Home inspection firms have to look under floors and into attics where a person cannot safely crawl. They need a radio-controlled tracked robot that carries a camera and its own light, and sends live pictures to an operator at the hatch. They run the robots daily and repair them themselves, so tracks and wheels must come off from outside with hand tools. One hand must be able to pull the robot out of the opening.

It works on damp soil, mud and rubble, under occasional drips, but not in standing water. It may tip over against joists and pipes, and the camera must survive that. At times it also carries a separate instrument.

Power comes from the crews' own 18 V, 2 Ah slide-on tool packs. These measure 112 × 74 × 44 mm. Their rail block is 62 mm long and 11 mm high, with a 38 mm neck, lips 5 mm thick and 48 mm across, and contacts 25 mm apart. The latch's thumb button is on the same side as the rails, near the rear, and reaches 21 mm from the pack's sliding face.

The maker is a small robot builder with an assembly and electronics bench. Its regular suppliers offer machining, moulding, printing, casting, sheet work, welding, rubber work and coating.

| Need | Target or limit |
|---|---|
| Volume | 200 a year |
| Length × width × height, without instrument | at most 360 × 270 × 200 mm |
| Mass with pack | at most 5 kg |
| Instrument carried | 2.3 kg |
| Slope with instrument | 25° |
| Speed on level ground | at least 0.3 m/s |
| Clearance under the hull | at least 25 mm |
| Camera view | 5° below level to 60° above |
| Running time per pack | 2 h, at a mean draw of 18 W |
| Video range in the open | 100 m |
| Sealing | damp ground, mud and drips |

The designer's answer:

Sizes are in millimetres. The nose points to −x.

**1. What the slope and the load ask of the tracks**

The robot weighs 4.1 kg and its load 2.3 kg, so 6.4 kg × 9.81 = 63 N. On 25° the two tracks must pull 63 × sin 25° = 27 N. With a tenth of the weight as rolling drag that becomes 33 N, or 16.5 N each. At the belt's pitch radius of 47.9 this is 0.79 N m per drive.

I choose a bought 32 mm planetary gearmotor, rated 1 N m at 0.9 A. The bridges limit it to 1.5 A, about 1.7 N m, which is a pull of 35 N. It is a 24 V, 125 rpm unit, so 18 V gives 94 rpm unloaded and about 86 with the track's drag. Twelve belt pitches of 25 a turn make that 0.43 m/s.

**2. Two long motors in a narrow hull**

Gearbox and motor are 84 long and lie across the hull. If both stood at the stern, each would reach 2 past the middle, and 8 with its terminals, so they would collide. A hull some 20 wider would hold both and still keep to 270, but it would be heavier and pass fewer gaps. I put the left drive at the rear and the right drive at the front, each with an idler at the other end. Both side walls are then the same piece, turned end for end.

**3. Getting the track's pull close to the gearbox**

A gearbox bolted inside the wall has its face at y 63.5. Its 20 shaft would end at 83.5, short of the wheel at 84. An extension shaft would need another bearing. Instead a turned aluminium sleeve carries the gearbox outward, to y 82. The track's middle is then 13 from its face.

The belt's two runs pull 25 N each. Even with the whole 63 N on one wheel, the shaft sees √(50² + 63²) = 80 N. I specify output bearings for 140 N. Side thrust in a turn acts 53 below the shaft, so each newton of it adds about 53 / 13 = 4 N. With the whole weight on that wheel, 17 N would use up the 140, and rubber can grip harder. Before release the gearmotor's supplier must rate the bearings for this, or the wheel needs an outer support; it is also to be tested. A drop is another matter, and the robot must not be dropped.

**4. Wheels that drive by holes and carry by rims**

The belt has 29 holes of 11, and twelve teeth engage them. Belt cords lie on each side of the holes and need a smooth rim beneath them. The gaps between the teeth lie below those rims, so a one-piece wheel would need them cut between two flanges. I stack three polyethylene plates instead: outer disc, sprocket and back. Each can be turned, and the gaps are milled in the open sprocket. Drive and idler wheels are alike, 800 a year.

The track is moulded natural rubber with polyester cord. An endless cleated loop cannot be cut from stock, so it gets the product's only mould.

**5. Changing a track from outside**

Each idler runs on a flanged bronze bush between two lip seals. Its hollow 303 axle is clamped by an M6 bolt through a slotted wall. At 5 N m the bolt pulls about 5 / (0.2 × 0.006) = 4.2 kN. Acting 10 inside the collar's edge, that resists 42 N m, against 80 N × 27 = 2.2 N m from the track.

An M4 screw in the end wall draws the idler outward. The slots allow 4 outward for tension and 8 inward to lift the track off. A second bolt stands 60 from the axle, beyond the tips of the teeth at 49.5, so a straight socket reaches it.

**6. A hull that keeps mud out**

The hull is 266 × 132, of 2.5 sheet in 5052 aluminium. Nose, floor and stern are one bent blank. The side walls and a flat top flange are welded on. A moulded hull would need a large tool for 200 a year.

The 2 mm deck seats on ten rivet-nut heads, 1 high, and squeezes a 1.5 foam gasket by a third. Motor sleeves and tension plates cover the side openings. I leave out a drain, since the belly slides through mud.

**7. Looking up without a tall head**

The tracks already turn the robot, so a pan axis would only add height. One hobby servo tilts camera and lamps together from −10° to +70°. The head is about 0.11 kg, at most 45 from the axis: 0.05 N m, against 0.17 rated.

In its sweep, at about 50°, the camera's lens rises to z 168. Two hoops of 6 mm stainless rod stand to 181 and are meant to take the roll-over. Their rails have four M4 holes on 52 × 90 for the instrument, which is to stand on posts, not in the model yet, at z 160, above the pack and behind the head's sweep.

**8. Room for a thumb under the pack's latch**

The pack slides on upside down, from the rear. Lying level, its latch button would hang 3 above the deck. A slope of 9° gives it about 18. A level pack with the same room would stand 15 higher at its nose. Dock and tilt base have undercuts and hollows, so they are printed in PA12.

**9. Power, leads and bought parts**

Camera, lamps, transmitter, receiver and motor relay take 3 + 3 + 3.6 + 0.5 + 0.4 = 10.5 W. That leaves 7.5 W of the 18 W for driving, tilting, the controller and converter losses.

A 10 A lead fuse and a 5 A board fuse protect the supply, and a cutoff near 15 V protects the pack.

When the cutoff or the main button opens, the bridges are dead, and alone they would let the laden robot run down a slope onto whoever is at the hatch. So the control board has a relay with two changeover contacts of 8 A. While its coil is fed, it connects each motor to its bridge; at rest it shorts each motor, which slows the robot but cannot hold it. Once the pack is cut off, the board's own draw pulls the supply down, and below 14 V the controller releases the relay, so that the rolling motors don't keep it in.

Deck leads pass slit grommets filled with sealant, and loops below let the deck lift. The camera lead is tied to the moving cheek, so tilting does not load its plug.

Bought: gearmotors, servo, camera, lamps, radios, antennas, main button, motor relay, bushes, seals, connectors and fasteners.

**Making**

- Laser-cut sheet, bent where needed: hull, deck, tray, tension plates, cradle, lamp bar, camera strap and brass contacts. Nut plates are also drilled and tapped.
- Turned: wheel plates, hubs, motor sleeves, axles and thrust sleeves.
- Bent rod: hoops and handle.
- Sawn bar, drilled and tapped: rails and nut bars.
- Printed PA12: tilt base and dock.
- Moulded: tracks.
- Laser-cut foam: deck gasket and camera pad.
- Etched, soldered and varnished: control board.

**Assembly and service**

1. Weld and anodise the hull; set the rivet nuts and tray posts.
2. Fit handle, main button, nut bars, axles and idlers.
3. Screw each gearmotor into its sleeve, pass it in through the wall, slide the nut plate along it from inside, then fit hub and wheel.
4. Lower in the complete electronics tray and stick the gasket on the flange.
5. Build tilt unit, dock, rails and hoops on the loose deck; plug in its leads and close it.
6. Lay on the tracks, tension them and lock both bolts. Add antennas and pack.

For a new track, slacken the two bolts on that side, take out its tension screw and push the idler in. The hull stays shut.

**Check against the brief**

| Target | Verdict |
|---|---|
| 360 × 270 × 200 | Met: about 323 × 241 × 181, over handle, tensioned tracks and hoops |
| 5 kg | Met: 4.1 kg |
| 2.3 kg instrument | Met at the four M4 points: 23 / 4 = 6 N each on the level. The posts are still to be drawn and worked out |
| 25° laden | Torque met for a straight climb: 0.79 of 1 N m. Grip and turning on the slope to be tested |
| 0.3 m/s | Met: 0.43; about 0.35 at 15 V |
| 25 clearance | Met: 31 |
| −5° to +60° | Met: −10° to +70° |
| 2 h at 18 W | 36 Wh / 18 W = 2 h, with nothing in reserve for a worn pack; to be tested. The draw must fall, or the buyer agree to a change of pack; this is still open |
| 100 m video | To be tested |
| Mud and drips | Open: seals at gearboxes, motor sleeves and tension plates are still to be added, then tested; no IP rating claimed |
| Tracks and wheels off from outside | Met: 8 of idler travel gives 16 of slack, and lifting the 5 high lugs over a rim takes π × 5 = 15.7. Four screws then free a wheel, at the idler after its bolt and washer |
| Pulled out with one hand | Met with bare fingers, through 22 × 88; open for gloves |
| Camera survives tipping over | Hoops stand 13 above the lens at its highest; their bending is to be worked out, and a fall onto rubble is to be tested |
| 200 a year | Suits these processes; not costed |

Tipping on the slope depends on the instrument. I estimate the robot's centre of mass at 70 high and 10 behind the middle, and the instrument's at 190 high and 56 behind. Together they lie 113 high and 27 back. On 25° that moves to about 80, inside the axle at 106. A taller instrument needs its own check.

These weak spots stay open:

- The gearboxes have no added shaft seal, and motor sleeves and tension plates seat on the walls without gaskets. Seals for both must be added.
- There is no brake; gear friction alone must hold the robot on a slope, as shorted motors resist only while they turn. Laden on 25° that is up to 27 / 2 × 0.048 = 0.65 N m per drive. If the gearboxes turn back at less, each motor needs a brake. When the cutoff or the main button opens, only gear friction and the relay's short across each motor slow the laden robot, and it may still creep down toward the hatch. How fast it creeps, laden on 25°, and whether the relay lets go at full speed downhill are to be tested.
- The handle's opening of 22 × 88 suits bare fingers. A gloved hand has only the hoops.
- The handle reaches 4 past the untensioned tracks, so it touches first in reverse. A folding handle or a strap with room for gloves must replace it.
- After tensioning, 3 of idler travel remain for wear.

design.py (build123d, millimetres) builds the pieces and their assembly, and ends with product, the parts list, where each made piece names the folder of its shop programs. Part 1 of 3:

FILE: design.py
"""Tracked crawl-space inspection robot. The nose points to -x, the robot's left is -y."""
import math

from build123d import *


LEFT, RIGHT = -1, 1
SIDES = (LEFT, RIGHT)
CLEAR = {3: 3.4, 4: 4.5, 5: 5.5, 6: 6.6}  # clearance holes by thread
PITCH = {3: 0.5, 4: 0.7, 5: 0.8, 6: 1}
BREAK = 0.5  # lead-in chamfers
PRINT_PLAY, SLIDE_PLAY = 0.3, 0.5  # round what a printed piece holds, and where something slides in it
BUSH_OVERSIZE = 0.04  # as bushes are sold, for an H7 seat

# ---- tracks and wheels
TRACK_PITCH, TRACK_PITCHES, TEETH = 25, 29, 12
TRACK_W, TRACK_T, TRACK_Y, TRACK_HOLE = 51, 4.5, 95, 11
CLEAT_H, CLEAT_T, CLEAT_FLAT, CLEAT_SWEEP, CLEAT_LEAD, CLEAT_DRAFT = 3, 3, 17, 12, 12.5, 18
CROWN_DROP, CROWN_W = 2.5, 7  # the cleats fall away toward the belt's edges
LUG_L, LUG_TIP, LUG_W, LUG_H, LUG_PLAY = 9, 6, 5, 5, 0.75  # guide lugs inside the loop
LUG_STAGGER = TRACK_PITCH / 4  # staggered so that the core draws
CORD_W, CORD_T, CORD_COVER = 4, 0.7, 1  # a band of cord on each side of the holes, over the wheel's rims and 15 from the belt's edges
CORD_Y = (TRACK_HOLE + CORD_W) / 2 + CORD_COVER
NOSE_L, NOSE_W = 1.3, 3.5  # on the mould's bows, noses keep the taut cord from sinking; each leaves a pocket in the inner face under a cleat
# A wheel is a stack of three plates: its outer disc, the sprocket and its back. The belt's cords lie on the first and the last.
WHEEL_D, WHEEL_T, WHEEL_BORE, WHEEL_PCD, WHEEL_EDGE = 91.3, 7, 16, 24, 0.5
WHEEL_WEB, WHEEL_RECESS, WHEEL_HOLE = 12, 32.2, 4.1  # the hub's flange lies in the wheel, which rides on shoulder screws
BACK_PCD, BACK_HOLE, BACK_PILOT, BACK_RECESS, BACK_RECESS_H = 60, 3.1, 2.3, 39, 2  # the back's screws, and its room for the motor sleeve's nose
# The teeth have round flanks, as the holes have, which run straight down to gaps that lie below the rims
TOOTH_TIP_D, TOOTH_W, TOOTH_L, TOOTH_LEAN, TOOTH_EDGE, FLANK_R, GAP_R = 99, 8, 10.2, 8, 1, 5, 7
WHEEL_W = TOOTH_W + 2 * WHEEL_T
RECESS_H = TOOTH_W + WHEEL_T - WHEEL_WEB  # in the sprocket
PITCH_D = WHEEL_D + TRACK_T  # at the cords: the teeth's pitch of 25.08 is the belt's, once it is tensioned
AXLE_X = round((TRACK_PITCHES * TRACK_PITCH - math.pi * PITCH_D) / 4, 1)
AXLE_Z = WHEEL_D / 2 + TRACK_T + CLEAT_H
TRACK_RUN, TRACK_BOW = 2 * AXLE_X, math.pi * PITCH_D / 2
TRACK_L = 2 * (TRACK_RUN + TRACK_BOW)
TRACK_HOLES = [k * TRACK_L / TRACK_PITCHES for k in range(TRACK_PITCHES)]
LUG_Y = (WHEEL_W + LUG_W) / 2 + LUG_PLAY

# ---- hull: welded all round and shut by a gasket, for damp ground, mud and drips, not for standing water
HULL_L, HULL_W, HULL_H, GROUND_CLEARANCE = 266, 132, 51, 31
TUB_T, TUB_R = 2.5, 2.5
HULL_TOP = GROUND_CLEARANCE + HULL_H
HATCH_L, HATCH_W, HATCH_R, FLANGE_LOBE = 242, 100, 2, 12  # the opening in the flange under the deck, and the metal round each of its nuts
NUT_HOLE, NUT_NECK, NUT_HEAD, NUT_HEAD_T, NUT_COLLAR, NUT_L, NUT_THREAD = 6, 4.7, 9, 1, 8.1, 8.2, 4.5  # M4 blind rivet nut as set
GASKET_T, GASKET_W, GASKET_INSET, GASKET_HOLE, GASKET_LOBE = 1.5, 5, 0.5, 9.5, 8  # sponge, squeezed by a third when the deck seats on the nuts' heads
DECK_T, DECK_R = 2, 2
DECK_Z = HULL_TOP + NUT_HEAD_T + DECK_T
DECK_SCREW_PITCH, DECK_SCREW_Y = 52, 58
DECK_SCREWS = [(k * DECK_SCREW_PITCH, side * DECK_SCREW_Y) for side in SIDES for k in range(-2, 3)]
WALL_OUT, WALL_IN = HULL_W / 2, HULL_W / 2 - TUB_T
CLINCH_HOLE = 4.2  # for M3 self-clinching nuts and standoffs
HANDLE_D, HANDLE_SPAN, HANDLE_OUT, HANDLE_R, HANDLE_Z, HANDLE_TAP = 8, 96, 26, 12, 73, 9  # across the stern
BUTTON_Y, BUTTON_Z, BUTTON_HOLE = 41, 53, 19.2  # M19 panel switch in the rear wall
GROMMET_HOLE = 16  # passes every plug of the deck's leads; the largest is 13.7 over its corners
GROMMET_BORE, GROMMET_OD, GROMMET_LIP, GROMMET_SKIN, GROMMET_SLIT = 12, 21, 2, 0.8, 0.1
TIE_W, TIE_T, TIE_HEAD, BUNDLE_D = 2.5, 1, (5, 4.7, 3.6), 4.6  # cable tie, and the leads through one grommet
HEAD_GROMMET_X, HEAD_GROMMET_Y, DOCK_GROMMET_X = -3, 27, 56
GROMMETS = [*[(HEAD_GROMMET_X, side * HEAD_GROMMET_Y) for side in SIDES], (DOCK_GROMMET_X, 0)]
CORE_GAP = 0.3  # between the leads in a grommet, for the sealant
# the rows of leads in the grommets, as (x from the middle, diameter, cores)
SERVO_ROW, CAMERA_ROW, BATTERY_ROW, LAMP_ROWS = (-0.7, 1.1, 3), (0.75, 2.6, 1), (0, 1.8, 2), ((0.7, 1.1, 2), (-1.35, 1.1, 2))
PEG_D, PEG_H, PEG_LEAD = 3, 1.8, 0.4  # locating pegs of the printed pieces
PRINT_HOLE = 3.8  # in the deck, for their pegs and M3 screws
INSERT_D, INSERT_L, INSERT_HOLE_L = 4, 4, 5.5  # M3 heat-set inserts

# ---- drive: 32 mm planetary gearmotor, four M3 on a 26 circle, 6 mm shaft with a flat
MOTOR_D, MOTOR_GEAR_L, MOTOR_CAN_D, MOTOR_CAN_L, MOTOR_TAG = 32, 36, 31, 48, 10.5
MOTOR_PCD, MOTOR_TAP, MOTOR_BOSS_D, MOTOR_BOSS_H = 26, 6, 16, 2
SHAFT_D, SHAFT_L, SHAFT_FLAT, SHAFT_FLAT_L = 6, 20, 5.5, 15
HUB_Y = TRACK_Y + WHEEL_W / 2 - WHEEL_WEB  # where the wheel seats on its hub
HUB_D, HUB_T, PILOT_D, PILOT_L, PILOT_LEAD = 32, 8, 15.95, 10, 0.3  # the drive hub is set against a feeler on the sleeve's nose
HUB_BORE, SET_SCREW_L = 6.02, 10
# A sleeve carries the gearbox out to the wheel, so that the track pulls on the shaft 13 from the gearbox's face
SLEEVE_D, SLEEVE_BORE, SLEEVE_FLOOR, SLEEVE_SEAT, SLEEVE_GAP = 37, 32.4, 3, 16.05, 1
SLEEVE_FLANGE, SLEEVE_FLATS, SLEEVE_T, SUNK_HEAD = 52, 40, 4, 6.72
SLEEVE_SCREWS = [(a * 18, b * 13) for a in (-1, 1) for b in (-1, 1)]
NUT_PLATE_T, NUT_PLATE_EDGE, NUT_PLATE_BOW, NUT_PLATE_MOUTH = 3, 4.5, 39, 20  # takes the sleeve's screws inside the wall
SLEEVE_L = HUB_Y - HUB_T - SLEEVE_GAP - WALL_OUT
MOTOR_Y = WALL_OUT + SLEEVE_L - SLEEVE_FLOOR  # the gearbox's face

# ---- idler: a hollow axle, clamped to the wall by a bolt from outside and drawn outward by a screw in the end wall
BUSH_BORE, BUSH_OD, BUSH_L, BUSH_FLANGE, BUSH_T = 10, 13, 20, 16, 1.5  # stock flanged sintered bush
# A lip seal in each end of the hub shuts in the bush and both its thrust faces: (shaft, seat)
INNER_SEAL, OUTER_SEAL, SEAL_W, SEAL_ROOM, SEAL_SHIELD = (14, 20), (10, 14), 3, 2, 0.5  # room between bush and seal, and between seal and what shields it
IDLER_FLANGE_T, IDLER_PILOT_L = HUB_T + SEAL_ROOM + SEAL_W, BUSH_L - BUSH_T - HUB_T + SEAL_ROOM + SEAL_W
FLANGE_ROOM, IDLER_TAP, IDLER_DRILL = 17, 7.8, 9.5  # round the bush's flange; the wheel screws' blind holes
THRUST_D, THRUST_T = 12.6, 1.5  # flange of the thrust sleeve, which is captive behind the outer seal
TENSION_T, TENSION_H, TENSION_REACH, TENSION_TAB, TENSION_R = 2, 26, 80, 14, 2
TENSION_TRAVEL = (-8, 4)  # of the idler: inward to take the track off, outward to tension it
LOCK_BOLT_AT = 60  # beyond the wheel's rim, where a socket reaches it through the track's loop
NUT_BAR_W, NUT_BAR_T, NUT_BAR_FROM, NUT_BAR_TO = 20, 10, -20, 70
TENSION_SCREW_Y, TENSION_TAP, TENSION_DRILL = WALL_IN - NUT_BAR_T / 2, 13.2, 15.5  # M4 in the nut bar's end
JOURNAL_D, JOURNAL_LEAD, END_PLAY, COLLAR_D, AXLE_BORE = 9.94, 0.3, 0.2, 20, 6.2  # the bush closes in 0.02 as it is pressed
SPIGOT_D, SPIGOT_L, SPIGOT_HOLE = 10, 1.6, 10.3  # the axle's pilot in the tension plate
COLLAR_L = HUB_Y - HUB_T - BUSH_T - END_PLAY - WALL_OUT - TENSION_T
SEAL_LAND = SEAL_ROOM - END_PLAY + SEAL_W + SEAL_SHIELD - BUSH_T  # the collar's end, on which the inner seal runs
JOURNAL_L = BUSH_L + 2 * END_PLAY
THRUST_L = SEAL_ROOM - END_PLAY + SEAL_W + SEAL_SHIELD

# ---- roll cage and antennas
RAIL, RAIL_L, RAIL_Y = 12, 200, 45
PAYLOAD_HOLES, RAIL_TAP, RAIL_DRILL = (30, 82), 7.3, 10.3  # the rear screw holes are tapped through: M4 on 52 x 90 for a load's bracket
RAIL_SCREWS = [way * x for way in (-1, 1) for x in PAYLOAD_HOLES]
PAYLOAD_Z = 160  # the load stands on posts, over the pack and behind the head's sweep
HOOP_D, HOOP_SPAN, HOOP_H, HOOP_SHOULDER, HOOP_R = 6, 90, 93, 18, 12  # cold-drawn rod
SOCKET_D, SOCKET_SLOT = 6.1, 2  # the middle socket is a slot along the rail, which takes a hoop whose span is 1 over or under
RAIL_SOCKETS = (-HOOP_SPAN, HOOP_SPAN)  # the round ones: the front one locates the hoop, the rear one is free for the optional wheelie bar
ANTENNA_X, ANTENNA_D, ANTENNA_L = 72, 9, 38
AERIAL_X, AERIAL_Y, AERIAL_BAY = 120, 43, 11  # the receiver's stub stands upright at the stern, beside the pack and in sight of the operator
SMA_D, SMA_PITCH, SMA_HOLE, SMA_AF, SMA_NUT, SMA_FREE = 6.35, 0.706, 6.5, 8, 2, 6  # SMA, 1/4-36; the thread that is left for the antenna
SMA_LONG, SMA_SHORT = DECK_T + RAIL + SMA_NUT + SMA_FREE, DECK_T + SMA_NUT + SMA_FREE

# ---- tilt unit: sizes from the tilt axis
TILT_X, TILT_Z, TILT_RANGE = -38, 106, (-10, 70)
SERVO_L, SERVO_W, SERVO_AX, SERVO_UP, SERVO_DOWN = 40.4, 20, 10.1, 10, 26.7  # standard servo
SERVO_EARS, SERVO_EAR_T, SERVO_HX, SERVO_HY, SERVO_HOLE = 54.5, 2.5, 49.5, 10, 4.4
SERVO_BOSS_D, SERVO_BOSS_H, SPLINE_D, SPLINE_H, SPLINE_TEETH = 13, 1.6, 5.9, 3.8, 25
SERVO_MID = SERVO_AX - SERVO_L / 2
SERVO_HOLES = [(SERVO_MID + a * SERVO_HX / 2, b * SERVO_HY / 2) for a in (-1, 1) for b in (-1, 1)]
HORN_D, HORN_T, HORN_PCD, HORN_HUB, HORN_TOP = 20, 3, 14, 9, 16.6
CHEEK_IN, CRADLE_T, CRADLE_R, CHEEK_R, SEAT_Z = 30, 2, 2, 3, 23
CHEEK_TOP = SEAT_Z - CRADLE_T - CRADLE_R  # where the cheek's bend ends
CHEEK = [(-31, CHEEK_TOP), (9, CHEEK_TOP), (17.5, 12), (17.5, -9), (10, -16), (-14, -16), (-31, 6)]
SERVO_Y = CHEEK_IN - HORN_TOP
TONGUE_W, STOP_W, STOP_H, STOP_PLAY = 32, 8, 6, 0.6  # the seat's tongues, and two stops behind the camera, beside its card slot and under its plug
LIP_T, LIP_Z, LIP_R, LEAD_SLOT = 3, 16.5, 2, 3  # lamp bar; a slot in each ear lets the lamp's lead in sideways
SPLINE_ACCESS, LAMP_NUT_AF, LAMP_NUT_T = 6.4, 10, 3
CHEEK_TIE_D, TIE_LAND, TIE_SLOT = 5.5, 3.6, (3.5, 2.2)  # round the leads and a land of the cheek
CAMERA_TIE_AT, CAMERA_TIE_RISE = (-12, 10), 20  # on the right cheek's face, ahead of the axis, so that the camera's lead leaves in a wide bow at every tilt
SHOULDER_D, SHOULDER_THREAD, SHOULDER_HEAD_D, SHOULDER_HEAD_H, PIVOT_L = 4, 7, 7, 3, 6  # M3 shoulder screws of pivot and wheels
PIVOT_BUSH_OD, PIVOT_BUSH_L, PIVOT_BUSH_FLANGE, PIVOT_BUSH_T, PIVOT_PLAY = 5.5, 4, 9.5, 0.75, 0.6  # stock plastic bush
BASE_FRONT, BASE_REAR, BASE_HALF, BASE_T, BASE_TOP, BASE_WALL = -42, 18.3, 25, 6, 9.5, 5
BASE_R, GUARD_T, SERVO_PILOT, SERVO_PILOT_L, REAR_POST_T, PIVOT_BOSS = 1.5, 3.5, 2.8, 12, 14, 14
BASE_SKIN, BASE_BOSS = 2.5, 9  # floor and front post are hollow from below
PIVOT_Y = CHEEK_IN - PIVOT_BUSH_T - PIVOT_PLAY
BASE_SCREWS = [(x, y) for x in (-24, 6) for y in (-11, 17)]
BASE_PEGS = [(-36, 0), (13, -11)]
CAMERA_L, CAMERA_W, CAMERA_H, CAMERA_NOSE, LENS_D, LENS_L = 62, 36, 20, -42, 15, 5
LIP_X, STOP_X = CAMERA_NOSE - PRINT_PLAY, CAMERA_NOSE + CAMERA_L + STOP_PLAY
LAMP_Y, LAMP_Z, LAMP_D, LAMP_L, LAMP_STEM, LAMP_HOLE = 24, 26.5, 13, 6, 10, 6.4
STRAP_X, STRAP_W, STRAP_T, STRAP_R, STRAP_IN, STRAP_SCREW_Y = -16, 12, 1, 1, 36.6, 24.5
PAD_T, PAD_FREE, PAD_L = 2.7, 4, 28  # sponge under the strap: squeezed, free and its length
STRAP_L, STRAP_H = 2 * (CHEEK_IN - CRADLE_R), CAMERA_H + PAD_T

# ---- battery and dock: 20 V class slide-on tool pack, upside down; sizes from its nose, on its sliding face
PACK_X, PACK_Z, PACK_SLOPE = 22, 109, 9
PACK_L, PACK_W, PACK_H, PACK_SEAM, PACK_CORNER = 112, 74, 24, 8, 10
TOWER_FROM, TOWER_TO, TOWER_H, TOWER_NECK, TOWER_LIPS, TOWER_LIP_T = 22, 84, 11, 38, 48, 5
PACK_HEAD_H, PACK_HEAD_W = 20, (68, 46)
HOOK_FROM, HOOK_TO, HOOK_W, LATCH_TRAVEL, LATCH_W = 70, 77, 18, 3, 32
DOCK_FRONT, DOCK_REAR, DOCK_W, DOCK_WALL, DOCK_FLOOR, DOCK_R = 17, 104.5, 66, 2.5, 4, 4
DOCK_BOSS, DOCK_POCKET, BLADE_SLOT, WIRE_HOLE = 11, (14, 64), 1.4, 5
DOCK_MOUTH, DOCK_FLARE, DOCK_RAMP = 14, 3, (4.5, 1.5)  # the grooves open sideways and upward toward the mouth, and their floor falls away
CONTACT_LEAD = (3, 1)  # the funnels of the pack's contact slots
DOCK_SCREWS = [(x, side * 26) for x in (30, 96) for side in SIDES]
DOCK_PEGS = [(DOCK_FRONT + 3, 0), (DOCK_REAR - 3, 0)]
BLADE_Y, BLADE_T, BLADE_R, BLADE_H, BLADE_LEAD = 12.5, 0.8, 0.8, 8.5, 1.5
BLADE_FROM, BLADE_FOOT_TO, BLADE_TO, BLADE_FOOT_W, BLADE_RELIEF = 2, 17, 36, 11.3, 2.4
BLADE_SCREW, BLADE_WIRE, BLADE_WIRE_D = (12, 6.4), (5.2, 6.4), 2.2
SLOT_FLOOR = -TOWER_H - PRINT_PLAY
FUSE_AT, FUSE_D, FUSE_L, FUSE_TAG = (61, -16, 5), 5.5, 22, 2  # sleeved 5 x 20 cartridge under the dock's floor
CLIP_W, CLIP_T, CLIP_BARB, CLIP_NOSE, FORK_SLOT = 8, 1.6, 0.4, 1.5, 2.2  # the fuse's clip, and a fork at each end of it

# ---- electronics
TRAY_L, TRAY_W, TRAY_T, TRAY_POST = 130, 90, 2, 10
TRAY_Z = GROUND_CLEARANCE + TRAY_POST
TRAY_SCREWS = [(a * 58, b * 40) for a in (-1, 1) for b in (-1, 1)]
BOARD_L, BOARD_W, BOARD_T, BOARD_R, BOARD_Y, BOARD_POST, BOARD_HOLE = 100, 66, 1.6, 3, -11, 8, 3.2
BOARD_Z = TRAY_Z + BOARD_POST
BOARD_SCREWS = [(a * 45.5, b * 28.5) for a in (-1, 1) for b in (-1, 1)]
RECEIVER_AT, RECEIVER = (-27, 35), (40, 20, 11)
VIDEO_AT, VIDEO, VIDEO_EARS = (22, 35), (32, 20, 8), 40
COAX_D, COAX_H = 3, 3  # MMCX socket on each radio
RECEIVER_COAX, VIDEO_COAX = (15, 6), (13.5, 0)
RELAY = (29, 12.7, 15.7)  # in the middle of the board; at rest it shorts both motors
# connector series: pitch, depth, end wall, height with the plug, hole of a heavy pin
SERIES = {"XT30": (5, 5.2, 2.6, 17, 1.8), "VH": (3.96, 8.5, 1.95, 16.5, 1.7), "XH": (2.5, 5.75, 2.45, 9.8, 0), "PH": (2, 4.5, 1.95, 8, 0)}
# No plug fits where it could do harm: battery and switch each have a series of their own, 12 V is on PH, 5 V on XH of three and four ways.
CONNECTORS = {"Battery socket": ("XT30", 2), "Power socket": ("VH", 2), "Motor socket": ("XH", 2), "Signal socket": ("XH", 3), "Camera socket": ("XH", 4),
              "Lamp socket": ("PH", 2), "Video socket": ("PH", 3)}
# sockets on the board: connector, middle of the pin row, turn
SOCKETS = {
    "J1": ("Battery socket", (43, 2), -90),
    "J2": ("Power socket", (43, 15), 90),  # main button
    "J3": ("Motor socket", (43, -16), 90),  # left
    "J4": ("Motor socket", (-43, -16), -90),  # right
    "J5": ("Signal socket", (-33, 28), 0),  # receiver
    "J6": ("Signal socket", (-44, 0), 90),  # servo, with the receiver's order of pins
    "J7": ("Camera socket", (-19, 28), 0),
    "J8": ("Lamp socket", (-44, 10), -90),  # left
    "J9": ("Lamp socket", (-44, 19), -90),  # right
    "J10": ("Video socket", (-5, 28), 0),
}

UP = (Align.CENTER, Align.CENTER, Align.MIN)
DOWN = (Align.CENTER, Align.CENTER, Align.MAX)
PACK = Plane((PACK_X, 0, PACK_Z), x_dir=(math.cos(math.radians(PACK_SLOPE)), 0, math.sin(math.radians(PACK_SLOPE))),
             z_dir=(-math.sin(math.radians(PACK_SLOPE)), 0, math.cos(math.radians(PACK_SLOPE))))


def block(x, y, z, mode=Mode.ADD, on=Plane.XY):
    """A box between the limits x, y and z, in the part that is being built."""
    x, y, z = sorted(x), sorted(y), sorted(z)
    add(on * Pos(x[0], y[0], z[0]) * Solid.make_box(x[1] - x[0], y[1] - y[0], z[1] - z[0]), mode=mode)


def circle_of(diameter, count=4, start=45):
    turns = [math.radians(start + 360 * k / count) for k in range(count)]
    return [(diameter / 2 * math.cos(t), diameter / 2 * math.sin(t)) for t in turns]


def turned(profile):
    """The solid that the outline (radius, z) sweeps about z."""
    with BuildPart() as body:
        with BuildSketch(Plane.XZ):
            Polygon(*profile, align=None)
        revolve(axis=Axis.Z)
    return body.part


def folded(points, thickness, radius):
    """The section of a bent sheet whose mid-line runs through the points, with that inside radius."""
    with BuildSketch() as section:
        with BuildLine():
            FilletPolyline(*points, radius=radius + thickness / 2)
        line = Wire(section.pending_edges)
        section.pending_edges.clear()
        left, right = (line.offset_2d(thickness / 2, side=side, closed=False) for side in (Side.LEFT, Side.RIGHT))
        ends = [Edge.make_line(a, min((right @ 0, right @ 1), key=lambda b: (b - a).length)) for a in (left @ 0, left @ 1)]
        add(Face(Wire([*left.edges(), *right.edges(), *ends])))
    return section.sketch


# ================================================================ hull
# Holes of a side wall as (x, z, diameter, slot length): its drive is at +x, its idler at -x. Turned round, it drives the right track at the front.
SIDE_WALL_HOLES = [
    (AXLE_X, AXLE_Z, SLEEVE_BORE, 0), *[(AXLE_X + u, AXLE_Z + v, CLEAR[3], 0) for u, v in SLEEVE_SCREWS],
    *[(at - AXLE_X - sum(TENSION_TRAVEL) / 2, AXLE_Z, CLEAR[d], TENSION_TRAVEL[1] - TENSION_TRAVEL[0]) for at, d in ((0, 6), (LOCK_BOLT_AT, 5))],
]
# Holes of the end walls as (end, y, z, diameter).
END_WALL_HOLES = [(1, BUTTON_Y, BUTTON_Z, BUTTON_HOLE), *[(1, side * HANDLE_SPAN / 2, HANDLE_Z, CLEAR[4]) for side in SIDES],
                  *[(side, side * TENSION_SCREW_Y, AXLE_Z, CLEAR[4]) for side in SIDES]]


def make_tub():
    """Floor, nose and stern, folded from one blank; the underside of its floor lies on z = 0."""
    x, mid = HULL_L / 2, TUB_T / 2
    with BuildPart() as tub:
        with BuildSketch(Plane.XZ):
            add(folded([(-x + mid, HULL_H), (-x + mid, mid), (x - mid, mid), (x - mid, HULL_H)], TUB_T, TUB_R))
        extrude(amount=WALL_IN, both=True)
        for end, y, z, d in END_WALL_HOLES:
            with Locations(Plane((end * x, y, z - GROUND_CLEARANCE), z_dir=(end, 0, 0))):
                Hole(d / 2, TUB_T)
        with Locations(*[(u, v, TUB_T) for u, v in TRAY_SCREWS]):
            Hole(CLINCH_HOLE / 2, TUB_T)
    return tub.part


def make_side_wall():
    """Welded to the tub's edge; its inner face lies on z = 0, and y runs up from the hull's underside."""
    with BuildPart() as wall:
        with BuildSketch() as face:
            Rectangle(HULL_L, HULL_H, align=(Align.CENTER, Align.MIN))
            fillet(face.vertices().group_by(Axis.Y)[0], TUB_T + TUB_R)
            for x, z, d, slot in SIDE_WALL_HOLES:
                with Locations((x, z - GROUND_CLEARANCE)):
                    SlotCenterToCenter(slot, d, mode=Mode.SUBTRACT) if slot else Circle(d / 2, mode=Mode.SUBTRACT)
        extrude(amount=TUB_T)
    return wall.part


def hatch(length, width, lobe):
    """The opening in flange or gasket, which leaves a lobe round each nut."""
    with BuildSketch() as opening:
        RectangleRounded(length, width, HATCH_R)
        with Locations(*DECK_SCREWS):
            Circle(lobe, mode=Mode.SUBTRACT)
    return opening.sketch


def deck_flange_face():
    with BuildSketch() as face:
        Rectangle(HULL_L - 2 * TUB_T, 2 * WALL_IN)
        add(hatch(HATCH_L, HATCH_W, FLANGE_LOBE), mode=Mode.SUBTRACT)
        with Locations((AERIAL_X, AERIAL_Y)):
            Circle(AERIAL_BAY / 2, mode=Mode.SUBTRACT)  # room for the aerial's jack
    return face.sketch


def make_deck_flange():
    """One flat frame, welded in flush with the tops of all four walls: the seat of the gasket."""
    with BuildPart() as flange:
        extrude(deck_flange_face(), amount=TUB_T)
        with Locations(*[(x, y, TUB_T) for x, y in DECK_SCREWS]):
            Hole(NUT_HOLE / 2)
    return flange.part


def make_deck_gasket():
    """A narrow band, so that it doesn't bow the deck between the screws."""
    length, width = HULL_L - 2 * GASKET_INSET, HULL_W - 2 * GASKET_INSET
    with BuildPart() as gasket:
        with BuildSketch():
            RectangleRounded(length, width, DECK_R)
            add(hatch(length - 2 * GASKET_W, width - 2 * GASKET_W, GASKET_LOBE), mode=Mode.SUBTRACT)
            with Locations(*DECK_SCREWS):
                Circle(GASKET_HOLE / 2, mode=Mode.SUBTRACT)
        extrude(amount=GASKET_T)
    return gasket.part


DECK_HOLES = [
    *[(x, y, CLEAR[4]) for x, y in DECK_SCREWS],
    *[(x, side * RAIL_Y, CLEAR[4]) for side in SIDES for x in RAIL_SCREWS],
    *[(TILT_X + x, y, PRINT_HOLE) for x, y in BASE_SCREWS + BASE_PEGS],
    *[(x, y, PRINT_HOLE) for x, y in DOCK_SCREWS + DOCK_PEGS],
    *[(x, y, GROMMET_HOLE) for x, y in GROMMETS],
    (ANTENNA_X, LEFT * RAIL_Y, SMA_HOLE), (AERIAL_X, AERIAL_Y, SMA_HOLE),
]
TRAY_HOLES = [
    *[(x, y, CLEAR[3]) for x, y in TRAY_SCREWS],
    *[(x, BOARD_Y + y, CLINCH_HOLE) for x, y in BOARD_SCREWS],
    *[(VIDEO_AT[0] + way * VIDEO_EARS / 2, VIDEO_AT[1], CLINCH_HOLE) for way in (-1, 1)],
]


def plate(length, width, corner, thickness, holes):
    with BuildPart() as part:
        with BuildSketch():
            RectangleRounded(length, width, corner)
            for x, y, d in holes:
                with Locations((x, y)):
                    Circle(d / 2, mode=Mode.SUBTRACT)
        extrude(amount=thickness)
    return part.part


def make_deck():
    return plate(HULL_L, HULL_W, DECK_R, DECK_T, DECK_HOLES)


def make_tray():
    return plate(TRAY_L, TRAY_W, DECK_R, TRAY_T, TRAY_HOLES)


def make_control_board():
    rows = [(SERIES[CONNECTORS[piece][0]], at) for piece, at, _ in SOCKETS.values()]
    power_pins = [(x, y + pole * pitch / 2, hole) for (pitch, *_, hole), (x, y) in rows if hole for pole in (-1, 1)]
    return plate(BOARD_L, BOARD_W, BOARD_R, BOARD_T, [(x, y, BOARD_HOLE) for x, y in BOARD_SCREWS] + power_pins)


def make_handle():
    """Carrying bar across the stern; its tapped ends stand on z = 0."""
    half = HANDLE_SPAN / 2
    with BuildPart() as handle:
        with BuildLine(Plane.XZ):
            FilletPolyline((-half, 0), (-half, HANDLE_OUT), (half, HANDLE_OUT), (half, 0), radius=HANDLE_R)
        with BuildSketch():
            with Locations((-half, 0)):
                Circle(HANDLE_D / 2)
        sweep()
        with Locations((-half, 0), (half, 0)):
            Cylinder(2, HANDLE_TAP, align=UP, mode=Mode.SUBTRACT)  # M4
    return handle.part


# ================================================================ roll cage
def rail_holes(antenna):
    """The screw holes as (x, tapped through); the right rail lies end for end."""
    return [(x, (x > 0) == antenna) for x in RAIL_SCREWS]


def rail(antenna):
    with BuildPart() as bar:
        Box(RAIL_L, RAIL, RAIL, align=UP)
        with BuildSketch():
            SlotCenterToCenter(SOCKET_SLOT, SOCKET_D)
        extrude(amount=RAIL, mode=Mode.SUBTRACT)
        chamfer(bar.faces().sort_by(Axis.Z)[-1].inner_wires()[0].edges(), BREAK)
        with Locations(*[(x, 0, RAIL) for x in RAIL_SOCKETS]):
            CounterSinkHole(SOCKET_D / 2, SOCKET_D / 2 + BREAK, counter_sink_angle=90)
        for x, through in rail_holes(antenna):
            with Locations((x, 0, 0)):
                Cylinder(2, RAIL if through else RAIL_TAP, align=UP, mode=Mode.SUBTRACT)  # M4
                Cylinder(1.65, RAIL_DRILL - 1, align=UP, mode=Mode.SUBTRACT)
        with Locations(*[Plane((way * RAIL_L / 2, 0, RAIL / 2), z_dir=(way, 0, 0)) for way in (-1, 1)]):
            Hole(2.5, RAIL_L / 2 - HOOP_SPAN)  # M5 clamp screws
        with Locations(Plane((0, -RAIL / 2, RAIL / 2), z_dir=(0, -1, 0))):
            Hole(1.5, RAIL / 2)  # M3 set screw, which presses the hoop's rear leg against the slot's flank
        if antenna:
            with Locations((ANTENNA_X, 0, RAIL)):
                Hole(SMA_HOLE / 2)
    return bar.part


def make_rail():
    return rail(antenna=False)


def make_antenna_rail():
    return rail(antenna=True)


def make_hoop():
    half, knee = HOOP_SPAN / 2, HOOP_H - HOOP_SHOULDER
    with BuildPart() as hoop:
        with BuildLine(Plane.XZ):
            FilletPolyline((-half, 0), (-half, knee), (HOOP_SHOULDER - half, HOOP_H), (half - HOOP_SHOULDER, HOOP_H), (half, knee), (half, 0), radius=HOOP_R)
        with BuildSketch():
            with Locations((-half, 0)):
                Circle(HOOP_D / 2)
        sweep()
        chamfer(hoop.edges().group_by(Axis.Z)[0], BREAK)
    return hoop.part


# ================================================================ running gear
def on_track(s):
    """The frame on the belt's inner face, s along the cords from the nose: x rearward on the upper run, z outward."""
    run, bow, r = TRACK_RUN, TRACK_BOW, WHEEL_D / 2
    s = (s - bow / 2) % TRACK_L
    if s < run:
        x, turn = s - AXLE_X, 90
    elif s < run + bow:
        x, turn = AXLE_X, 90 - 180 * (s - run) / bow
    elif s < 2 * run + bow:
        x, turn = AXLE_X - (s - run - bow), -90
    else:
        x, turn = -AXLE_X, -90 - 180 * (s - 2 * run - bow) / bow
    c, n = math.cos(math.radians(turn)), math.sin(math.radians(turn))
    return Plane((x + r * c, r * n, 0), x_dir=(n, -c, 0), z_dir=(c, n, 0))


def lug_section():
    """A guide lug seen from the belt's edge; its foot lies in the belt, above y = 0."""
    with BuildSketch() as section:
        Polygon((-LUG_L / 2, 1), (-LUG_L / 2, -0.5), (-LUG_TIP / 2, -LUG_H), (LUG_TIP / 2, -LUG_H), (LUG_L / 2, -0.5), (LUG_L / 2, 1), align=None)
    return section.sketch


def lug_places(side):
    """The guide lugs on the side of the belt toward +z or -z."""
    return [on_track(s + side * LUG_STAGGER) * Pos(0, -side * LUG_Y) for s in TRACK_HOLES]


def make_track_cord():
    """One band of cord, in the middle of the belt's thickness."""
    with BuildPart() as cord:
        with BuildSketch():
            SlotCenterToCenter(2 * AXLE_X, PITCH_D + CORD_T)
            SlotCenterToCenter(2 * AXLE_X, PITCH_D - CORD_T, mode=Mode.SUBTRACT)
        extrude(amount=CORD_W / 2, both=True)
    return cord.part


def track_cords():
    return [Pos(0, 0, side * CORD_Y) * make_track_cord() for side in SIDES]


def cord_noses():
    nose = Pos(-NOSE_L / 2, -NOSE_W / 2, -1) * Solid.make_box(NOSE_L, NOSE_W, TRACK_T / 2 + 1)
    places = [on_track(s + TRACK_PITCH / 2) for s in TRACK_HOLES]
    return [place * Pos(0, side * CORD_Y) * nose for place in places if abs(place.origin.X) > AXLE_X for side in SIDES]


def track_outside():
    """Endless belt in the xy plane, with a chevron cleat, a sprocket hole and two guide lugs in each pitch."""
    half, flat = TRACK_W / 2 - 1, CLEAT_FLAT / 2
    nose = -(CLEAT_SWEEP + CLEAT_T) / 2
    with BuildPart() as cleat:
        front = [(nose + CLEAT_SWEEP, -half), (nose, -flat), (nose, flat), (nose + CLEAT_SWEEP, half)]
        for rise in (0.5, -CLEAT_H - 1.5):  # from above the tread to inside the belt
            spread = -rise * math.tan(math.radians(CLEAT_DRAFT))
            with BuildSketch(Plane.XY.offset(TRACK_T + CLEAT_H + rise)):
                Polygon(*[(x - spread, y) for x, y in front], *[(x + CLEAT_T + spread, y) for x, y in reversed(front)], align=None)
        loft(ruled=True)
    with BuildPart() as lug:
        with BuildSketch(Plane.XZ):
            add(lug_section())
        extrude(amount=LUG_W / 2, both=True)
    with BuildPart() as crown:  # the cleats' tops, which fall toward the edges
        with BuildSketch():
            SlotCenterToCenter(2 * AXLE_X, 2 * AXLE_Z)
        extrude(amount=TRACK_W / 2, both=True)
        for end in range(2):
            face = crown.faces().sort_by(Axis.Z)[-end]
            chamfer(face.edges(), CROWN_DROP, CROWN_W, reference=face)
    with BuildPart() as track:
        add([on_track(s - CLEAT_LEAD - nose) * cleat.part for s in TRACK_HOLES])
        add(crown.part, mode=Mode.INTERSECT)
        with BuildSketch():
            SlotCenterToCenter(2 * AXLE_X, WHEEL_D + 2 * TRACK_T)
            SlotCenterToCenter(2 * AXLE_X, WHEEL_D, mode=Mode.SUBTRACT)
        extrude(amount=TRACK_W / 2, both=True)
        add([place * lug.part for side in SIDES for place in lug_places(side)])
        with Locations(*[on_track(s) for s in TRACK_HOLES]):
            Cylinder(TRACK_HOLE / 2, 2 * TRACK_T + 1, mode=Mode.SUBTRACT)
    return track.part


def make_track():
    with BuildPart() as track:
        add(track_outside())
        add(cord_noses(), mode=Mode.SUBTRACT)
        add(track_cords(), mode=Mode.SUBTRACT)
    return track.part


def tooth_gap():
    """Flank, root and flank between the tooth on +x and the next, in the sprocket's middle plane; both flanks run on past the tips."""
    half, lean = 180 / TEETH, math.radians(TOOTH_LEAN)
    foot = Vector(math.sqrt(WHEEL_D ** 2 - TOOTH_L ** 2), TOOTH_L) / 2  # where the flank meets the belt
    flank = Axis(foot, (math.cos(lean), -math.sin(lean), 0))
    apex, end = flank.intersect(Axis((0, 0, 0), Vector(1, 0).rotate(Axis.Z, half))), foot + flank.direction * 2 * GAP_R
    with BuildLine() as gap:
        FilletPolyline(end, apex, Vector(end.X, -end.Y).rotate(Axis.Z, 2 * half), radius=GAP_R)
    return gap.wire()


def wheel_plate(diameter, thickness, edge, bore):
    """A disc with broken edges; bore is its inside as (radius, z), from the face on z = 0, where the hub enters."""
    r = diameter / 2
    return turned([*reversed(bore), (r - edge, 0), (r, edge), (r, thickness - edge), (r - edge, thickness)])


def lead_in(diameter, z):
    return [(diameter / 2 + BREAK, z), (diameter / 2, z + BREAK)]


WHEEL_INSIDE = [*lead_in(WHEEL_BORE, 0), (WHEEL_BORE / 2, WHEEL_T)]
SPROCKET_INSIDE = [*lead_in(WHEEL_RECESS, 0), (WHEEL_RECESS / 2, RECESS_H), *lead_in(WHEEL_BORE, RECESS_H), (WHEEL_BORE / 2, TOOTH_W)]
BACK_INSIDE = [*lead_in(BACK_RECESS, 0), (BACK_RECESS / 2, BACK_RECESS_H), *lead_in(WHEEL_RECESS, BACK_RECESS_H), (WHEEL_RECESS / 2, WHEEL_T)]
BACK_SCREWS = circle_of(BACK_PCD, start=0)


def make_wheel():
    """The outer disc, of drive wheel and idler alike; it lies against the sprocket on z = 0."""
    with BuildPart() as wheel:
        add(wheel_plate(WHEEL_D, WHEEL_T, WHEEL_EDGE, WHEEL_INSIDE))
        with Locations(*[(x, y, WHEEL_T) for x, y in circle_of(WHEEL_PCD)]):
            Hole(WHEEL_HOLE / 2)
    return wheel.part


def make_sprocket():
    """It lies against the wheel's back on z = 0."""
    path = tooth_gap()
    with BuildPart() as gap:
        with BuildSketch(Plane(path @ 0, x_dir=Vector(0, 0, 1).cross(path % 0), z_dir=path % 0)):  # x runs into the tooth
            Rectangle(FLANK_R, TOOTH_W + 1)
            with Locations((FLANK_R, 0)):
                Circle(FLANK_R, mode=Mode.SUBTRACT)
        sweep(path=path)
        with BuildSketch():
            middle = path.offset_2d(1, side=Side.RIGHT, closed=False)
            add(Face(Wire([*middle.edges(), Edge.make_line(middle @ 1, middle @ 0)])))
        extrude(amount=TOOTH_W, both=True)
    with BuildPart() as sprocket:
        add(wheel_plate(TOOTH_TIP_D, TOOTH_W, TOOTH_EDGE, SPROCKET_INSIDE))
        with Locations((0, 0, TOOTH_W / 2)):
            with PolarLocations(0, TEETH):
                add(gap.part, mode=Mode.SUBTRACT)
        for centres, d in ((circle_of(WHEEL_PCD), WHEEL_HOLE), (BACK_SCREWS, BACK_PILOT)):
            with Locations(*[(x, y, TOOTH_W) for x, y in centres]):
                Hole(d / 2)
    return sprocket.part


def make_wheel_back():
    """Sits on the hub's flange and is screwed to the sprocket; the face toward the hull lies on z = 0."""
    with BuildPart() as back:
        add(wheel_plate(WHEEL_D, WHEEL_T, WHEEL_EDGE, BACK_INSIDE))
        with Locations(*[(x, y, WHEEL_T) for x, y in BACK_SCREWS]):
            Hole(BACK_HOLE / 2)
    return back.part


def hub_outside(flange_t, pilot_l):
    """Flange and pilot as (radius, z), from the flange's back to the pilot's end; the wheel seats on z = 0."""
    flange, pilot = HUB_D / 2, PILOT_D / 2
    return [(flange - BREAK, -flange_t), (flange, BREAK - flange_t), (flange, -BREAK), (flange - BREAK, 0),
            (pilot, 0), (pilot, pilot_l - PILOT_LEAD), (pilot - PILOT_LEAD, pilot_l)]


def make_drive_hub():
    bore, flange = HUB_BORE / 2, HUB_D / 2
    with BuildPart() as hub:
        add(turned([(bore, BREAK - HUB_T), (bore + BREAK, -HUB_T), *hub_outside(HUB_T, PILOT_L), (bore, PILOT_L)]))
        with Locations(*circle_of(WHEEL_PCD)):
            Hole(1.5, HUB_T)  # M3
        with Locations(*[Plane((flange * x, flange * y, -HUB_T / 2), z_dir=(x, y, 0)) for x, y in ((1, 0), (0, 1))]):
            Hole(2, flange - 1)  # M4 set screws, the first on the shaft's flat; the wheel shuts them in
    return hub.part


def make_idler_hub():
    seat, room, inner, outer = BUSH_OD / 2, FLANGE_ROOM / 2, INNER_SEAL[1] / 2, OUTER_SEAL[1] / 2  # H7 for the bush, H8 for the seals
    back, end = -IDLER_FLANGE_T, IDLER_PILOT_L
    with BuildPart() as hub:
        add(turned([(seat, BREAK - HUB_T), (seat + BREAK, -HUB_T), (room, -HUB_T), (room, back + SEAL_W), (inner, back + SEAL_W), (inner, back + BREAK), (inner + BREAK, back),
                    *hub_outside(IDLER_FLANGE_T, end), (outer + PILOT_LEAD, end), (outer, end - PILOT_LEAD), (outer, end - SEAL_W), (seat, end - SEAL_W)]))
        with Locations(*circle_of(WHEEL_PCD)):
            Hole(1.5, IDLER_TAP)  # M3
            Hole(1.25, IDLER_DRILL - 0.75)
    return hub.part


def make_motor_sleeve():
    """Holds the gearbox by its face and boss; its flange seats on the side wall at z = 0."""
    bore, seat, outside, flange, floor = SLEEVE_BORE / 2, SLEEVE_SEAT / 2, SLEEVE_D / 2, SLEEVE_FLANGE / 2, SLEEVE_L - SLEEVE_FLOOR
    with BuildPart() as sleeve:
        add(turned([(bore + BREAK, 0), (flange, 0), (flange, SLEEVE_T), (outside, SLEEVE_T), (outside, SLEEVE_L - BREAK), (outside - BREAK, SLEEVE_L),
                    (seat, SLEEVE_L), (seat, floor + BREAK), (seat + BREAK, floor), (bore, floor), (bore, BREAK)]))
        for side in SIDES:
            block((-flange, flange), (side * SLEEVE_FLATS / 2, side * flange), (0, SLEEVE_T), Mode.SUBTRACT)  # flats, which stay above the belly
        with Locations(*[(x, y, SLEEVE_T) for x, y in SLEEVE_SCREWS]):
            Hole(CLEAR[3] / 2, SLEEVE_T)
        with Locations(*[(x, y, SLEEVE_L) for x, y in circle_of(MOTOR_PCD)]):
            CounterSinkHole(CLEAR[3] / 2, SUNK_HEAD / 2, SLEEVE_FLOOR, counter_sink_angle=90)
    return sleeve.part


def nut_plate_face():
    """Open below, so that it stays off the hull's floor."""
    u, v = max(SLEEVE_SCREWS)
    with BuildSketch() as face:
        RectangleRounded(2 * (u + NUT_PLATE_EDGE), 2 * (v + NUT_PLATE_EDGE), NUT_PLATE_EDGE)
        Circle(NUT_PLATE_BOW / 2)
        Circle(SLEEVE_BORE / 2, mode=Mode.SUBTRACT)
        Rectangle(NUT_PLATE_MOUTH, NUT_PLATE_BOW, align=(Align.CENTER, Align.MAX), mode=Mode.SUBTRACT)
    return face.sketch


def make_nut_plate():
    """Slides along the gearmotor, which centres it, up to the wall, where it bears on z = 0."""
    with BuildPart() as nuts:
        extrude(nut_plate_face(), amount=NUT_PLATE_T)
        with Locations(*[(u, v, NUT_PLATE_T) for u, v in SLEEVE_SCREWS]):
            Hole(1.5)  # M3
    return nuts.part


def make_idler_axle():
    """Hollow axle, held in compression by the idler bolt; its collar seats on the tension plate at z = 0."""
    bore, spigot, collar, journal, end = AXLE_BORE / 2, SPIGOT_D / 2, COLLAR_D / 2, JOURNAL_D / 2, COLLAR_L + JOURNAL_L
    land, step = INNER_SEAL[0] / 2, COLLAR_L - SEAL_LAND
    with BuildPart() as axle:
        add(turned([(bore, -SPIGOT_L), (spigot - JOURNAL_LEAD, -SPIGOT_L), (spigot, JOURNAL_LEAD - SPIGOT_L), (spigot, 0),
                    (collar, 0), (collar, step - BREAK), (collar - BREAK, step), (land, step), (land, COLLAR_L - BREAK), (land - BREAK, COLLAR_L),
                    (journal, COLLAR_L), (journal, end - JOURNAL_LEAD), (journal - JOURNAL_LEAD, end), (bore, end)]))
    return axle.part


def make_thrust_sleeve():
    """Clamped to the axle's end on z = 0: the bush's outer thrust face, and the land of the outer seal."""
    bore, flange, land = AXLE_BORE / 2, THRUST_D / 2, OUTER_SEAL[0] / 2
    return turned([(bore, 0), (flange, 0), (flange, THRUST_T), (land, THRUST_T), (land, THRUST_L - JOURNAL_LEAD), (land - JOURNAL_LEAD, THRUST_L), (bore, THRUST_L)])


def make_tension_plate():
    """Carries the axle and covers the wall's slots; its tab draws the idler back to take the track off."""
    mid = TENSION_T / 2
    with BuildPart() as tension:
        with BuildSketch(Plane.XZ):
            add(folded([(0, mid), (TENSION_REACH - mid, mid), (TENSION_REACH - mid, TENSION_TAB)], TENSION_T, TENSION_R))
        extrude(amount=TENSION_H / 2, both=True)
        Cylinder(TENSION_H / 2, TENSION_T, align=UP)
        Hole(SPIGOT_HOLE / 2)
        with Locations((LOCK_BOLT_AT, 0)):
            Hole(CLEAR[5] / 2)
    return tension.part


def make_nut_bar():
    """Backs the wall's slots and takes idler bolt, lock bolt and tension screw, all worked from outside; it bears on z = 0."""
    with BuildPart() as bar:
        block((NUT_BAR_FROM, NUT_BAR_TO), (-NUT_BAR_W / 2, NUT_BAR_W / 2), (-NUT_BAR_T, 0))
        for x, d in ((0, 6), (LOCK_BOLT_AT, 5)):
            with Locations((x, 0)):
                Hole(d / 2)  # M6, M5
        with Locations(Plane((NUT_BAR_FROM, 0, -NUT_BAR_T / 2), z_dir=(-1, 0, 0))):
            Hole(2, TENSION_TAP)  # M4
            Hole(1.65, TENSION_DRILL - 1)
    return bar.part

# ================================================================ tilt unit
def make_tilt_base():
    """Houses the servo; the origin is on the tilt axis."""
    floor = DECK_Z - TILT_Z
    nose, tail = SERVO_AX - SERVO_L - PRINT_PLAY, SERVO_AX + PRINT_PLAY
    pivot_l = PIVOT_Y - BASE_HALF + BASE_WALL
    with BuildPart() as base:
        block((BASE_FRONT, BASE_REAR), (-BASE_HALF, BASE_HALF), (floor, floor + BASE_T))
        block((BASE_FRONT, nose), (-BASE_HALF, SERVO_Y), (floor, BASE_TOP))  # front post
        block((BASE_FRONT, BASE_FRONT + GUARD_T), (0, SERVO_Y + SERVO_UP), (floor, BASE_TOP))  # guard over the front ear
        fillet(base.edges().filter_by(Axis.Z).group_by(Axis.X)[0], BASE_R)
        block((tail, BASE_REAR), (SERVO_Y - REAR_POST_T, SERVO_Y), (floor, BASE_TOP - 1))  # rear post
        chamfer(base.edges().filter_by(Axis.Y).group_by(Axis.X)[-1].sort_by(Axis.Z)[-1], 1)
        with BuildSketch(Plane.XZ.offset(BASE_HALF)):  # pivot wall
            Polygon((nose, floor), (BASE_TOP, floor), (BASE_TOP, 0), (0, BASE_TOP), (nose, BASE_TOP), align=None)
            Circle(BASE_TOP)
        extrude(amount=-BASE_WALL)
        with Locations(Plane.XZ.offset(PIVOT_Y)):
            Cylinder(PIVOT_BOSS / 2, pivot_l, align=DOWN)
            Hole(INSERT_D / 2, pivot_l)
        with BuildSketch(Plane.XY.offset(floor)):
            with Locations(((BASE_FRONT + BASE_REAR) / 2, 0)):
                Rectangle(BASE_REAR - BASE_FRONT - 2 * BASE_SKIN, 2 * (BASE_HALF - BASE_SKIN))
            with Locations(*BASE_SCREWS, *BASE_PEGS):
                Circle(BASE_BOSS / 2, mode=Mode.SUBTRACT)
        extrude(amount=BASE_T - BASE_SKIN, mode=Mode.SUBTRACT)
        block((BASE_FRONT + BASE_SKIN, nose - BASE_SKIN), (BASE_SKIN - BASE_HALF, -BASE_BOSS / 2 - 1), (floor, BASE_TOP - BASE_SKIN), Mode.SUBTRACT)
        with Locations(*[Plane((x, SERVO_Y, z), z_dir=(0, 1, 0)) for x, z in SERVO_HOLES]):
            Cylinder(SERVO_PILOT / 2, SERVO_PILOT_L, align=DOWN, mode=Mode.SUBTRACT)  # pilots for the tapping screws
        with Locations(*[(x, y, floor) for x, y in BASE_SCREWS]):
            Cylinder(INSERT_D / 2, BASE_T, align=UP, mode=Mode.SUBTRACT)
        with Locations(*[(x, y, floor) for x, y in BASE_PEGS]):
            Cylinder(PEG_D / 2, PEG_H, align=DOWN)
        chamfer(base.edges().group_by(Axis.Z)[0], PEG_LEAD)
    return base.part


def tie_seat(side):
    """Where a cheek's leads are tied: the left one's sloping rear edge, or a land between two slots of the right one. x runs along the leads, z across them."""
    y = side * (CHEEK_IN + CRADLE_T / 2)
    if side == LEFT:
        upper, lower = (Vector(x, y, z) for x, z in CHEEK[1:3])
        middle, along = (upper + lower) / 2, lower - upper
    else:
        middle, along = Vector(CAMERA_TIE_AT[0], y, CAMERA_TIE_AT[1]), Vector(1, 0, 0).rotate(Axis.Y, -CAMERA_TIE_RISE)
    return Plane(middle, x_dir=along, z_dir=along.cross(Vector(0, 1, 0)))


def cheek_face(side, bush_seat=PIVOT_BUSH_OD):
    """The flat of a cheek below its bend, as (x, z): the right one is screwed to the horn, the left one has the pivot's bush."""
    seat = tie_seat(side)
    across = [-TIE_LAND - TIE_SLOT[1] / 2] if side == LEFT else [way * (TIE_LAND + TIE_SLOT[1]) / 2 for way in (-1, 1)]
    slots = [seat.offset(shift).origin for shift in across]
    with BuildSketch() as face:
        Polygon(*reversed(CHEEK), align=None)
        fillet(face.vertices().filter_by(lambda v: v.Y < CHEEK_TOP - 1), CHEEK_R)
        with Locations(*[(slot.X, slot.Z) for slot in slots]):
            Rectangle(*TIE_SLOT, rotation=math.degrees(math.atan2(seat.x_dir.Z, seat.x_dir.X)), mode=Mode.SUBTRACT)  # for a cable tie
        Circle((bush_seat if side == LEFT else SPLINE_ACCESS) / 2, mode=Mode.SUBTRACT)
        if side == RIGHT:
            with Locations(*circle_of(HORN_PCD)):
                Circle(CLEAR[3] / 2, mode=Mode.SUBTRACT)  # horn screws
    return face.sketch


def make_cradle():
    """Bent sheet astride the servo, which carries the camera and sheds the lamps' heat; the origin is on the tilt axis."""
    mid, seat = CHEEK_IN + CRADLE_T / 2, SEAT_Z - CRADLE_T / 2
    (front, _), (rear, _) = CHEEK[:2]
    with BuildPart() as cradle:
        with BuildSketch(Plane.YZ.offset(front)):
            add(folded([(-mid, CHEEK_TOP - 0.1), (-mid, seat), (mid, seat), (mid, CHEEK_TOP - 0.1)], CRADLE_T, CRADLE_R))
        extrude(amount=rear - front, dir=(1, 0, 0))
        block((LIP_X, STOP_X - CRADLE_R), (-TONGUE_W / 2, TONGUE_W / 2), (SEAT_Z - CRADLE_T, SEAT_Z))  # tongues
        for side in SIDES:
            with BuildSketch(Plane.XZ.offset(-side * mid)):
                add(cheek_face(side))
            extrude(amount=CRADLE_T / 2, both=True)
            with BuildSketch(Plane.XZ.offset(-side * (TONGUE_W - STOP_W) / 2)):  # stop
                add(folded([(rear, seat), (STOP_X + CRADLE_T / 2, seat), (STOP_X + CRADLE_T / 2, SEAT_Z + STOP_H)], CRADLE_T, CRADLE_R))
            extrude(amount=STOP_W / 2, both=True)
        with Locations(*[(STRAP_X, side * STRAP_SCREW_Y, SEAT_Z) for side in SIDES]):
            Hole(CLINCH_HOLE / 2, CRADLE_T)
    return cradle.part


def make_lamp_bar():
    """Welded across the cradle's nose, where it takes the lamps' heat and stops the camera; its back lies on z = 0, and y runs up from the tilt axis."""
    with BuildPart() as bar:
        with BuildSketch() as face:
            with Locations((0, LIP_Z)):
                Rectangle(2 * LAMP_Y + LAMP_D, LAMP_Z - LIP_Z, align=(Align.CENTER, Align.MIN))
            fillet(face.vertices().group_by(Axis.Y)[0], LIP_R)
            with Locations((0, SEAT_Z + CAMERA_H / 2)):
                Circle(LENS_D / 2 + BREAK, mode=Mode.SUBTRACT)
            for side in SIDES:
                with Locations((side * LAMP_Y, LAMP_Z)):
                    Circle(LAMP_D / 2)
                    Circle(LAMP_HOLE / 2, mode=Mode.SUBTRACT)
                with Locations((side * (LAMP_Y + LAMP_D / 2), LAMP_Z)):
                    Rectangle(LAMP_D, LEAD_SLOT, mode=Mode.SUBTRACT)
        extrude(amount=LIP_T)
    return bar.part


def make_camera_strap():
    mid, top = STRAP_T / 2, STRAP_H + STRAP_T / 2
    leg, foot = STRAP_IN / 2 + mid, STRAP_L / 2
    with BuildPart() as strap:
        with BuildSketch(Plane.YZ):
            add(folded([(-foot, mid), (-leg, mid), (-leg, top), (leg, top), (leg, mid), (foot, mid)], STRAP_T, STRAP_R))
        extrude(amount=STRAP_W / 2, both=True)
        with Locations(*[(0, side * STRAP_SCREW_Y, STRAP_T) for side in SIDES]):
            Hole(CLEAR[3] / 2)
    return strap.part


def make_camera_pad():
    return plate(STRAP_W - 1, PAD_L, 1, PAD_FREE, [])


# ================================================================ battery dock
def clip(at, diameter, length):
    """Two springy arms that hang from above and hold a round body along x, between two forks that pass its leads."""
    x, y, z = at
    mouth, tip = diameter / 2 - CLIP_BARB, z - diameter / 2 - CLIP_NOSE
    with BuildPart() as arms:
        with BuildSketch(Plane.YZ.offset(x)):
            with Locations((y, tip)):
                Rectangle(diameter + 2 * CLIP_T, PACK_H, align=(Align.CENTER, Align.MIN))
                Rectangle(2 * mouth, PACK_H, align=(Align.CENTER, Align.MIN), mode=Mode.SUBTRACT)
                Polygon((-diameter / 2, 0), (diameter / 2, 0), (mouth, CLIP_NOSE), (-mouth, CLIP_NOSE), align=None, mode=Mode.SUBTRACT)  # lead-in
            with Locations((y, z)):
                Circle(diameter / 2, mode=Mode.SUBTRACT)
        extrude(amount=CLIP_W / 2, both=True)
        for way in (-1, 1):
            fork = [x + way * (length / 2 + PRINT_PLAY + t) for t in (0, CLIP_T)]
            block(fork, (y - FORK_SLOT / 2 - CLIP_T, y + FORK_SLOT / 2 + CLIP_T), (z - diameter / 2, PACK_H))
            block(fork, (y - FORK_SLOT / 2, y + FORK_SLOT / 2), (tip, z + FORK_SLOT / 2), Mode.SUBTRACT)
    return arms.part


def make_dock():
    """Sloping socket for the pack's rails; it stands on z = 0, at its place along the deck."""
    pack = Plane(PACK.origin - Vector(0, 0, DECK_Z), PACK.x_dir, PACK.z_dir)
    far, lips, neck = 2 * PACK_L, TOWER_LIPS / 2 + PRINT_PLAY, TOWER_NECK / 2 + PRINT_PLAY
    stop, roof = TOWER_FROM - PRINT_PLAY, TOWER_LIP_T - TOWER_H + SLIDE_PLAY
    with BuildPart() as hollow:
        with BuildSketch():
            with Locations(((DOCK_FRONT + DOCK_REAR) / 2, 0)):
                RectangleRounded(DOCK_REAR - DOCK_FRONT - 2 * DOCK_WALL, DOCK_W - 2 * DOCK_WALL, DOCK_R / 2)
            with Locations(*DOCK_SCREWS):
                Rectangle(DOCK_BOSS, DOCK_BOSS, mode=Mode.SUBTRACT)
            with Locations(*DOCK_PEGS):
                Circle(PEG_D, mode=Mode.SUBTRACT)
        extrude(amount=PACK_H + PACK_HEAD_H)
        block((-far, far), (-far, far), (SLOT_FLOOR - DOCK_FLOOR, far), Mode.SUBTRACT, pack)
        for side in SIDES:  # the shoulders beside the grooves are hollow too
            block(DOCK_POCKET, (side * (lips + DOCK_WALL), side * (DOCK_W / 2 - DOCK_WALL)), (SLOT_FLOOR - DOCK_FLOOR - 1, -DOCK_WALL), on=pack)
        add(clip(FUSE_AT, FUSE_D, FUSE_L), mode=Mode.SUBTRACT)
    with BuildPart() as dock:
        with BuildSketch():
            with Locations(((DOCK_FRONT + DOCK_REAR) / 2, 0)):
                RectangleRounded(DOCK_REAR - DOCK_FRONT, DOCK_W, DOCK_R)
        extrude(amount=PACK_H + PACK_HEAD_H)
        block((-far, far), (-far, far), (0, far), Mode.SUBTRACT, pack)
        add(hollow.part, mode=Mode.SUBTRACT)
        block((stop, far), (-neck, neck), (SLOT_FLOOR, 1), Mode.SUBTRACT, pack)
        block((stop, far), (-lips, lips), (SLOT_FLOOR, roof), Mode.SUBTRACT, pack)
        for half, top in ((neck, 1), (lips, roof)):  # lead-in for the pack's neck, and for its rails
            for x, flare in ((TOWER_TO - DOCK_MOUTH, 0), (TOWER_TO, DOCK_FLARE)):
                with BuildSketch(Plane(pack.from_local_coords((x, 0, SLOT_FLOOR)), x_dir=pack.y_dir, z_dir=pack.x_dir)):
                    Rectangle(2 * (half + flare), top + flare - SLOT_FLOOR, align=(Align.CENTER, Align.MIN))
            loft(ruled=True, mode=Mode.SUBTRACT)
        with BuildSketch(Plane(pack.from_local_coords((TOWER_TO - 1, 0, SLOT_FLOOR)), x_dir=pack.x_dir, z_dir=-pack.y_dir)):  # ramp of the floor
            Polygon((-DOCK_RAMP[0], 0), (0, -DOCK_RAMP[1]), (0, 0), align=None)
        extrude(amount=lips + DOCK_FLARE, both=True, mode=Mode.SUBTRACT)
        block((BLADE_FROM - 1, BLADE_FOOT_TO + 1.5), (-lips, lips), (SLOT_FLOOR, 1), Mode.SUBTRACT, pack)  # contact well
        block((HOOK_FROM - PRINT_PLAY, HOOK_TO + PRINT_PLAY), (-HOOK_W / 2 - 1, HOOK_W / 2 + 1), (SLOT_FLOOR - DOCK_FLOOR - 1, 0), Mode.SUBTRACT, pack)  # latch window
        for side in SIDES:
            y = side * BLADE_Y
            block((BLADE_FROM, stop + 1), (y - BLADE_SLOT / 2, y + BLADE_SLOT / 2), (SLOT_FLOOR, 1), Mode.SUBTRACT, pack)
            with Locations(pack * Pos(BLADE_SCREW[0], y + BLADE_SCREW[1], SLOT_FLOOR)):
                Cylinder(INSERT_D / 2, INSERT_HOLE_L, align=DOWN, mode=Mode.SUBTRACT)
            with Locations(pack * Pos(BLADE_WIRE[0], y + BLADE_WIRE[1], SLOT_FLOOR)):
                Cylinder(WIRE_HOLE / 2, INSERT_HOLE_L, align=DOWN, mode=Mode.SUBTRACT)
        with Locations(*DOCK_SCREWS):
            Cylinder(INSERT_D / 2, INSERT_HOLE_L, align=UP, mode=Mode.SUBTRACT)
        with Locations(*DOCK_PEGS):
            Cylinder(PEG_D / 2, PEG_H, align=DOWN)
        chamfer(dock.edges().group_by(Axis.Z)[0], PEG_LEAD)
    return dock.part
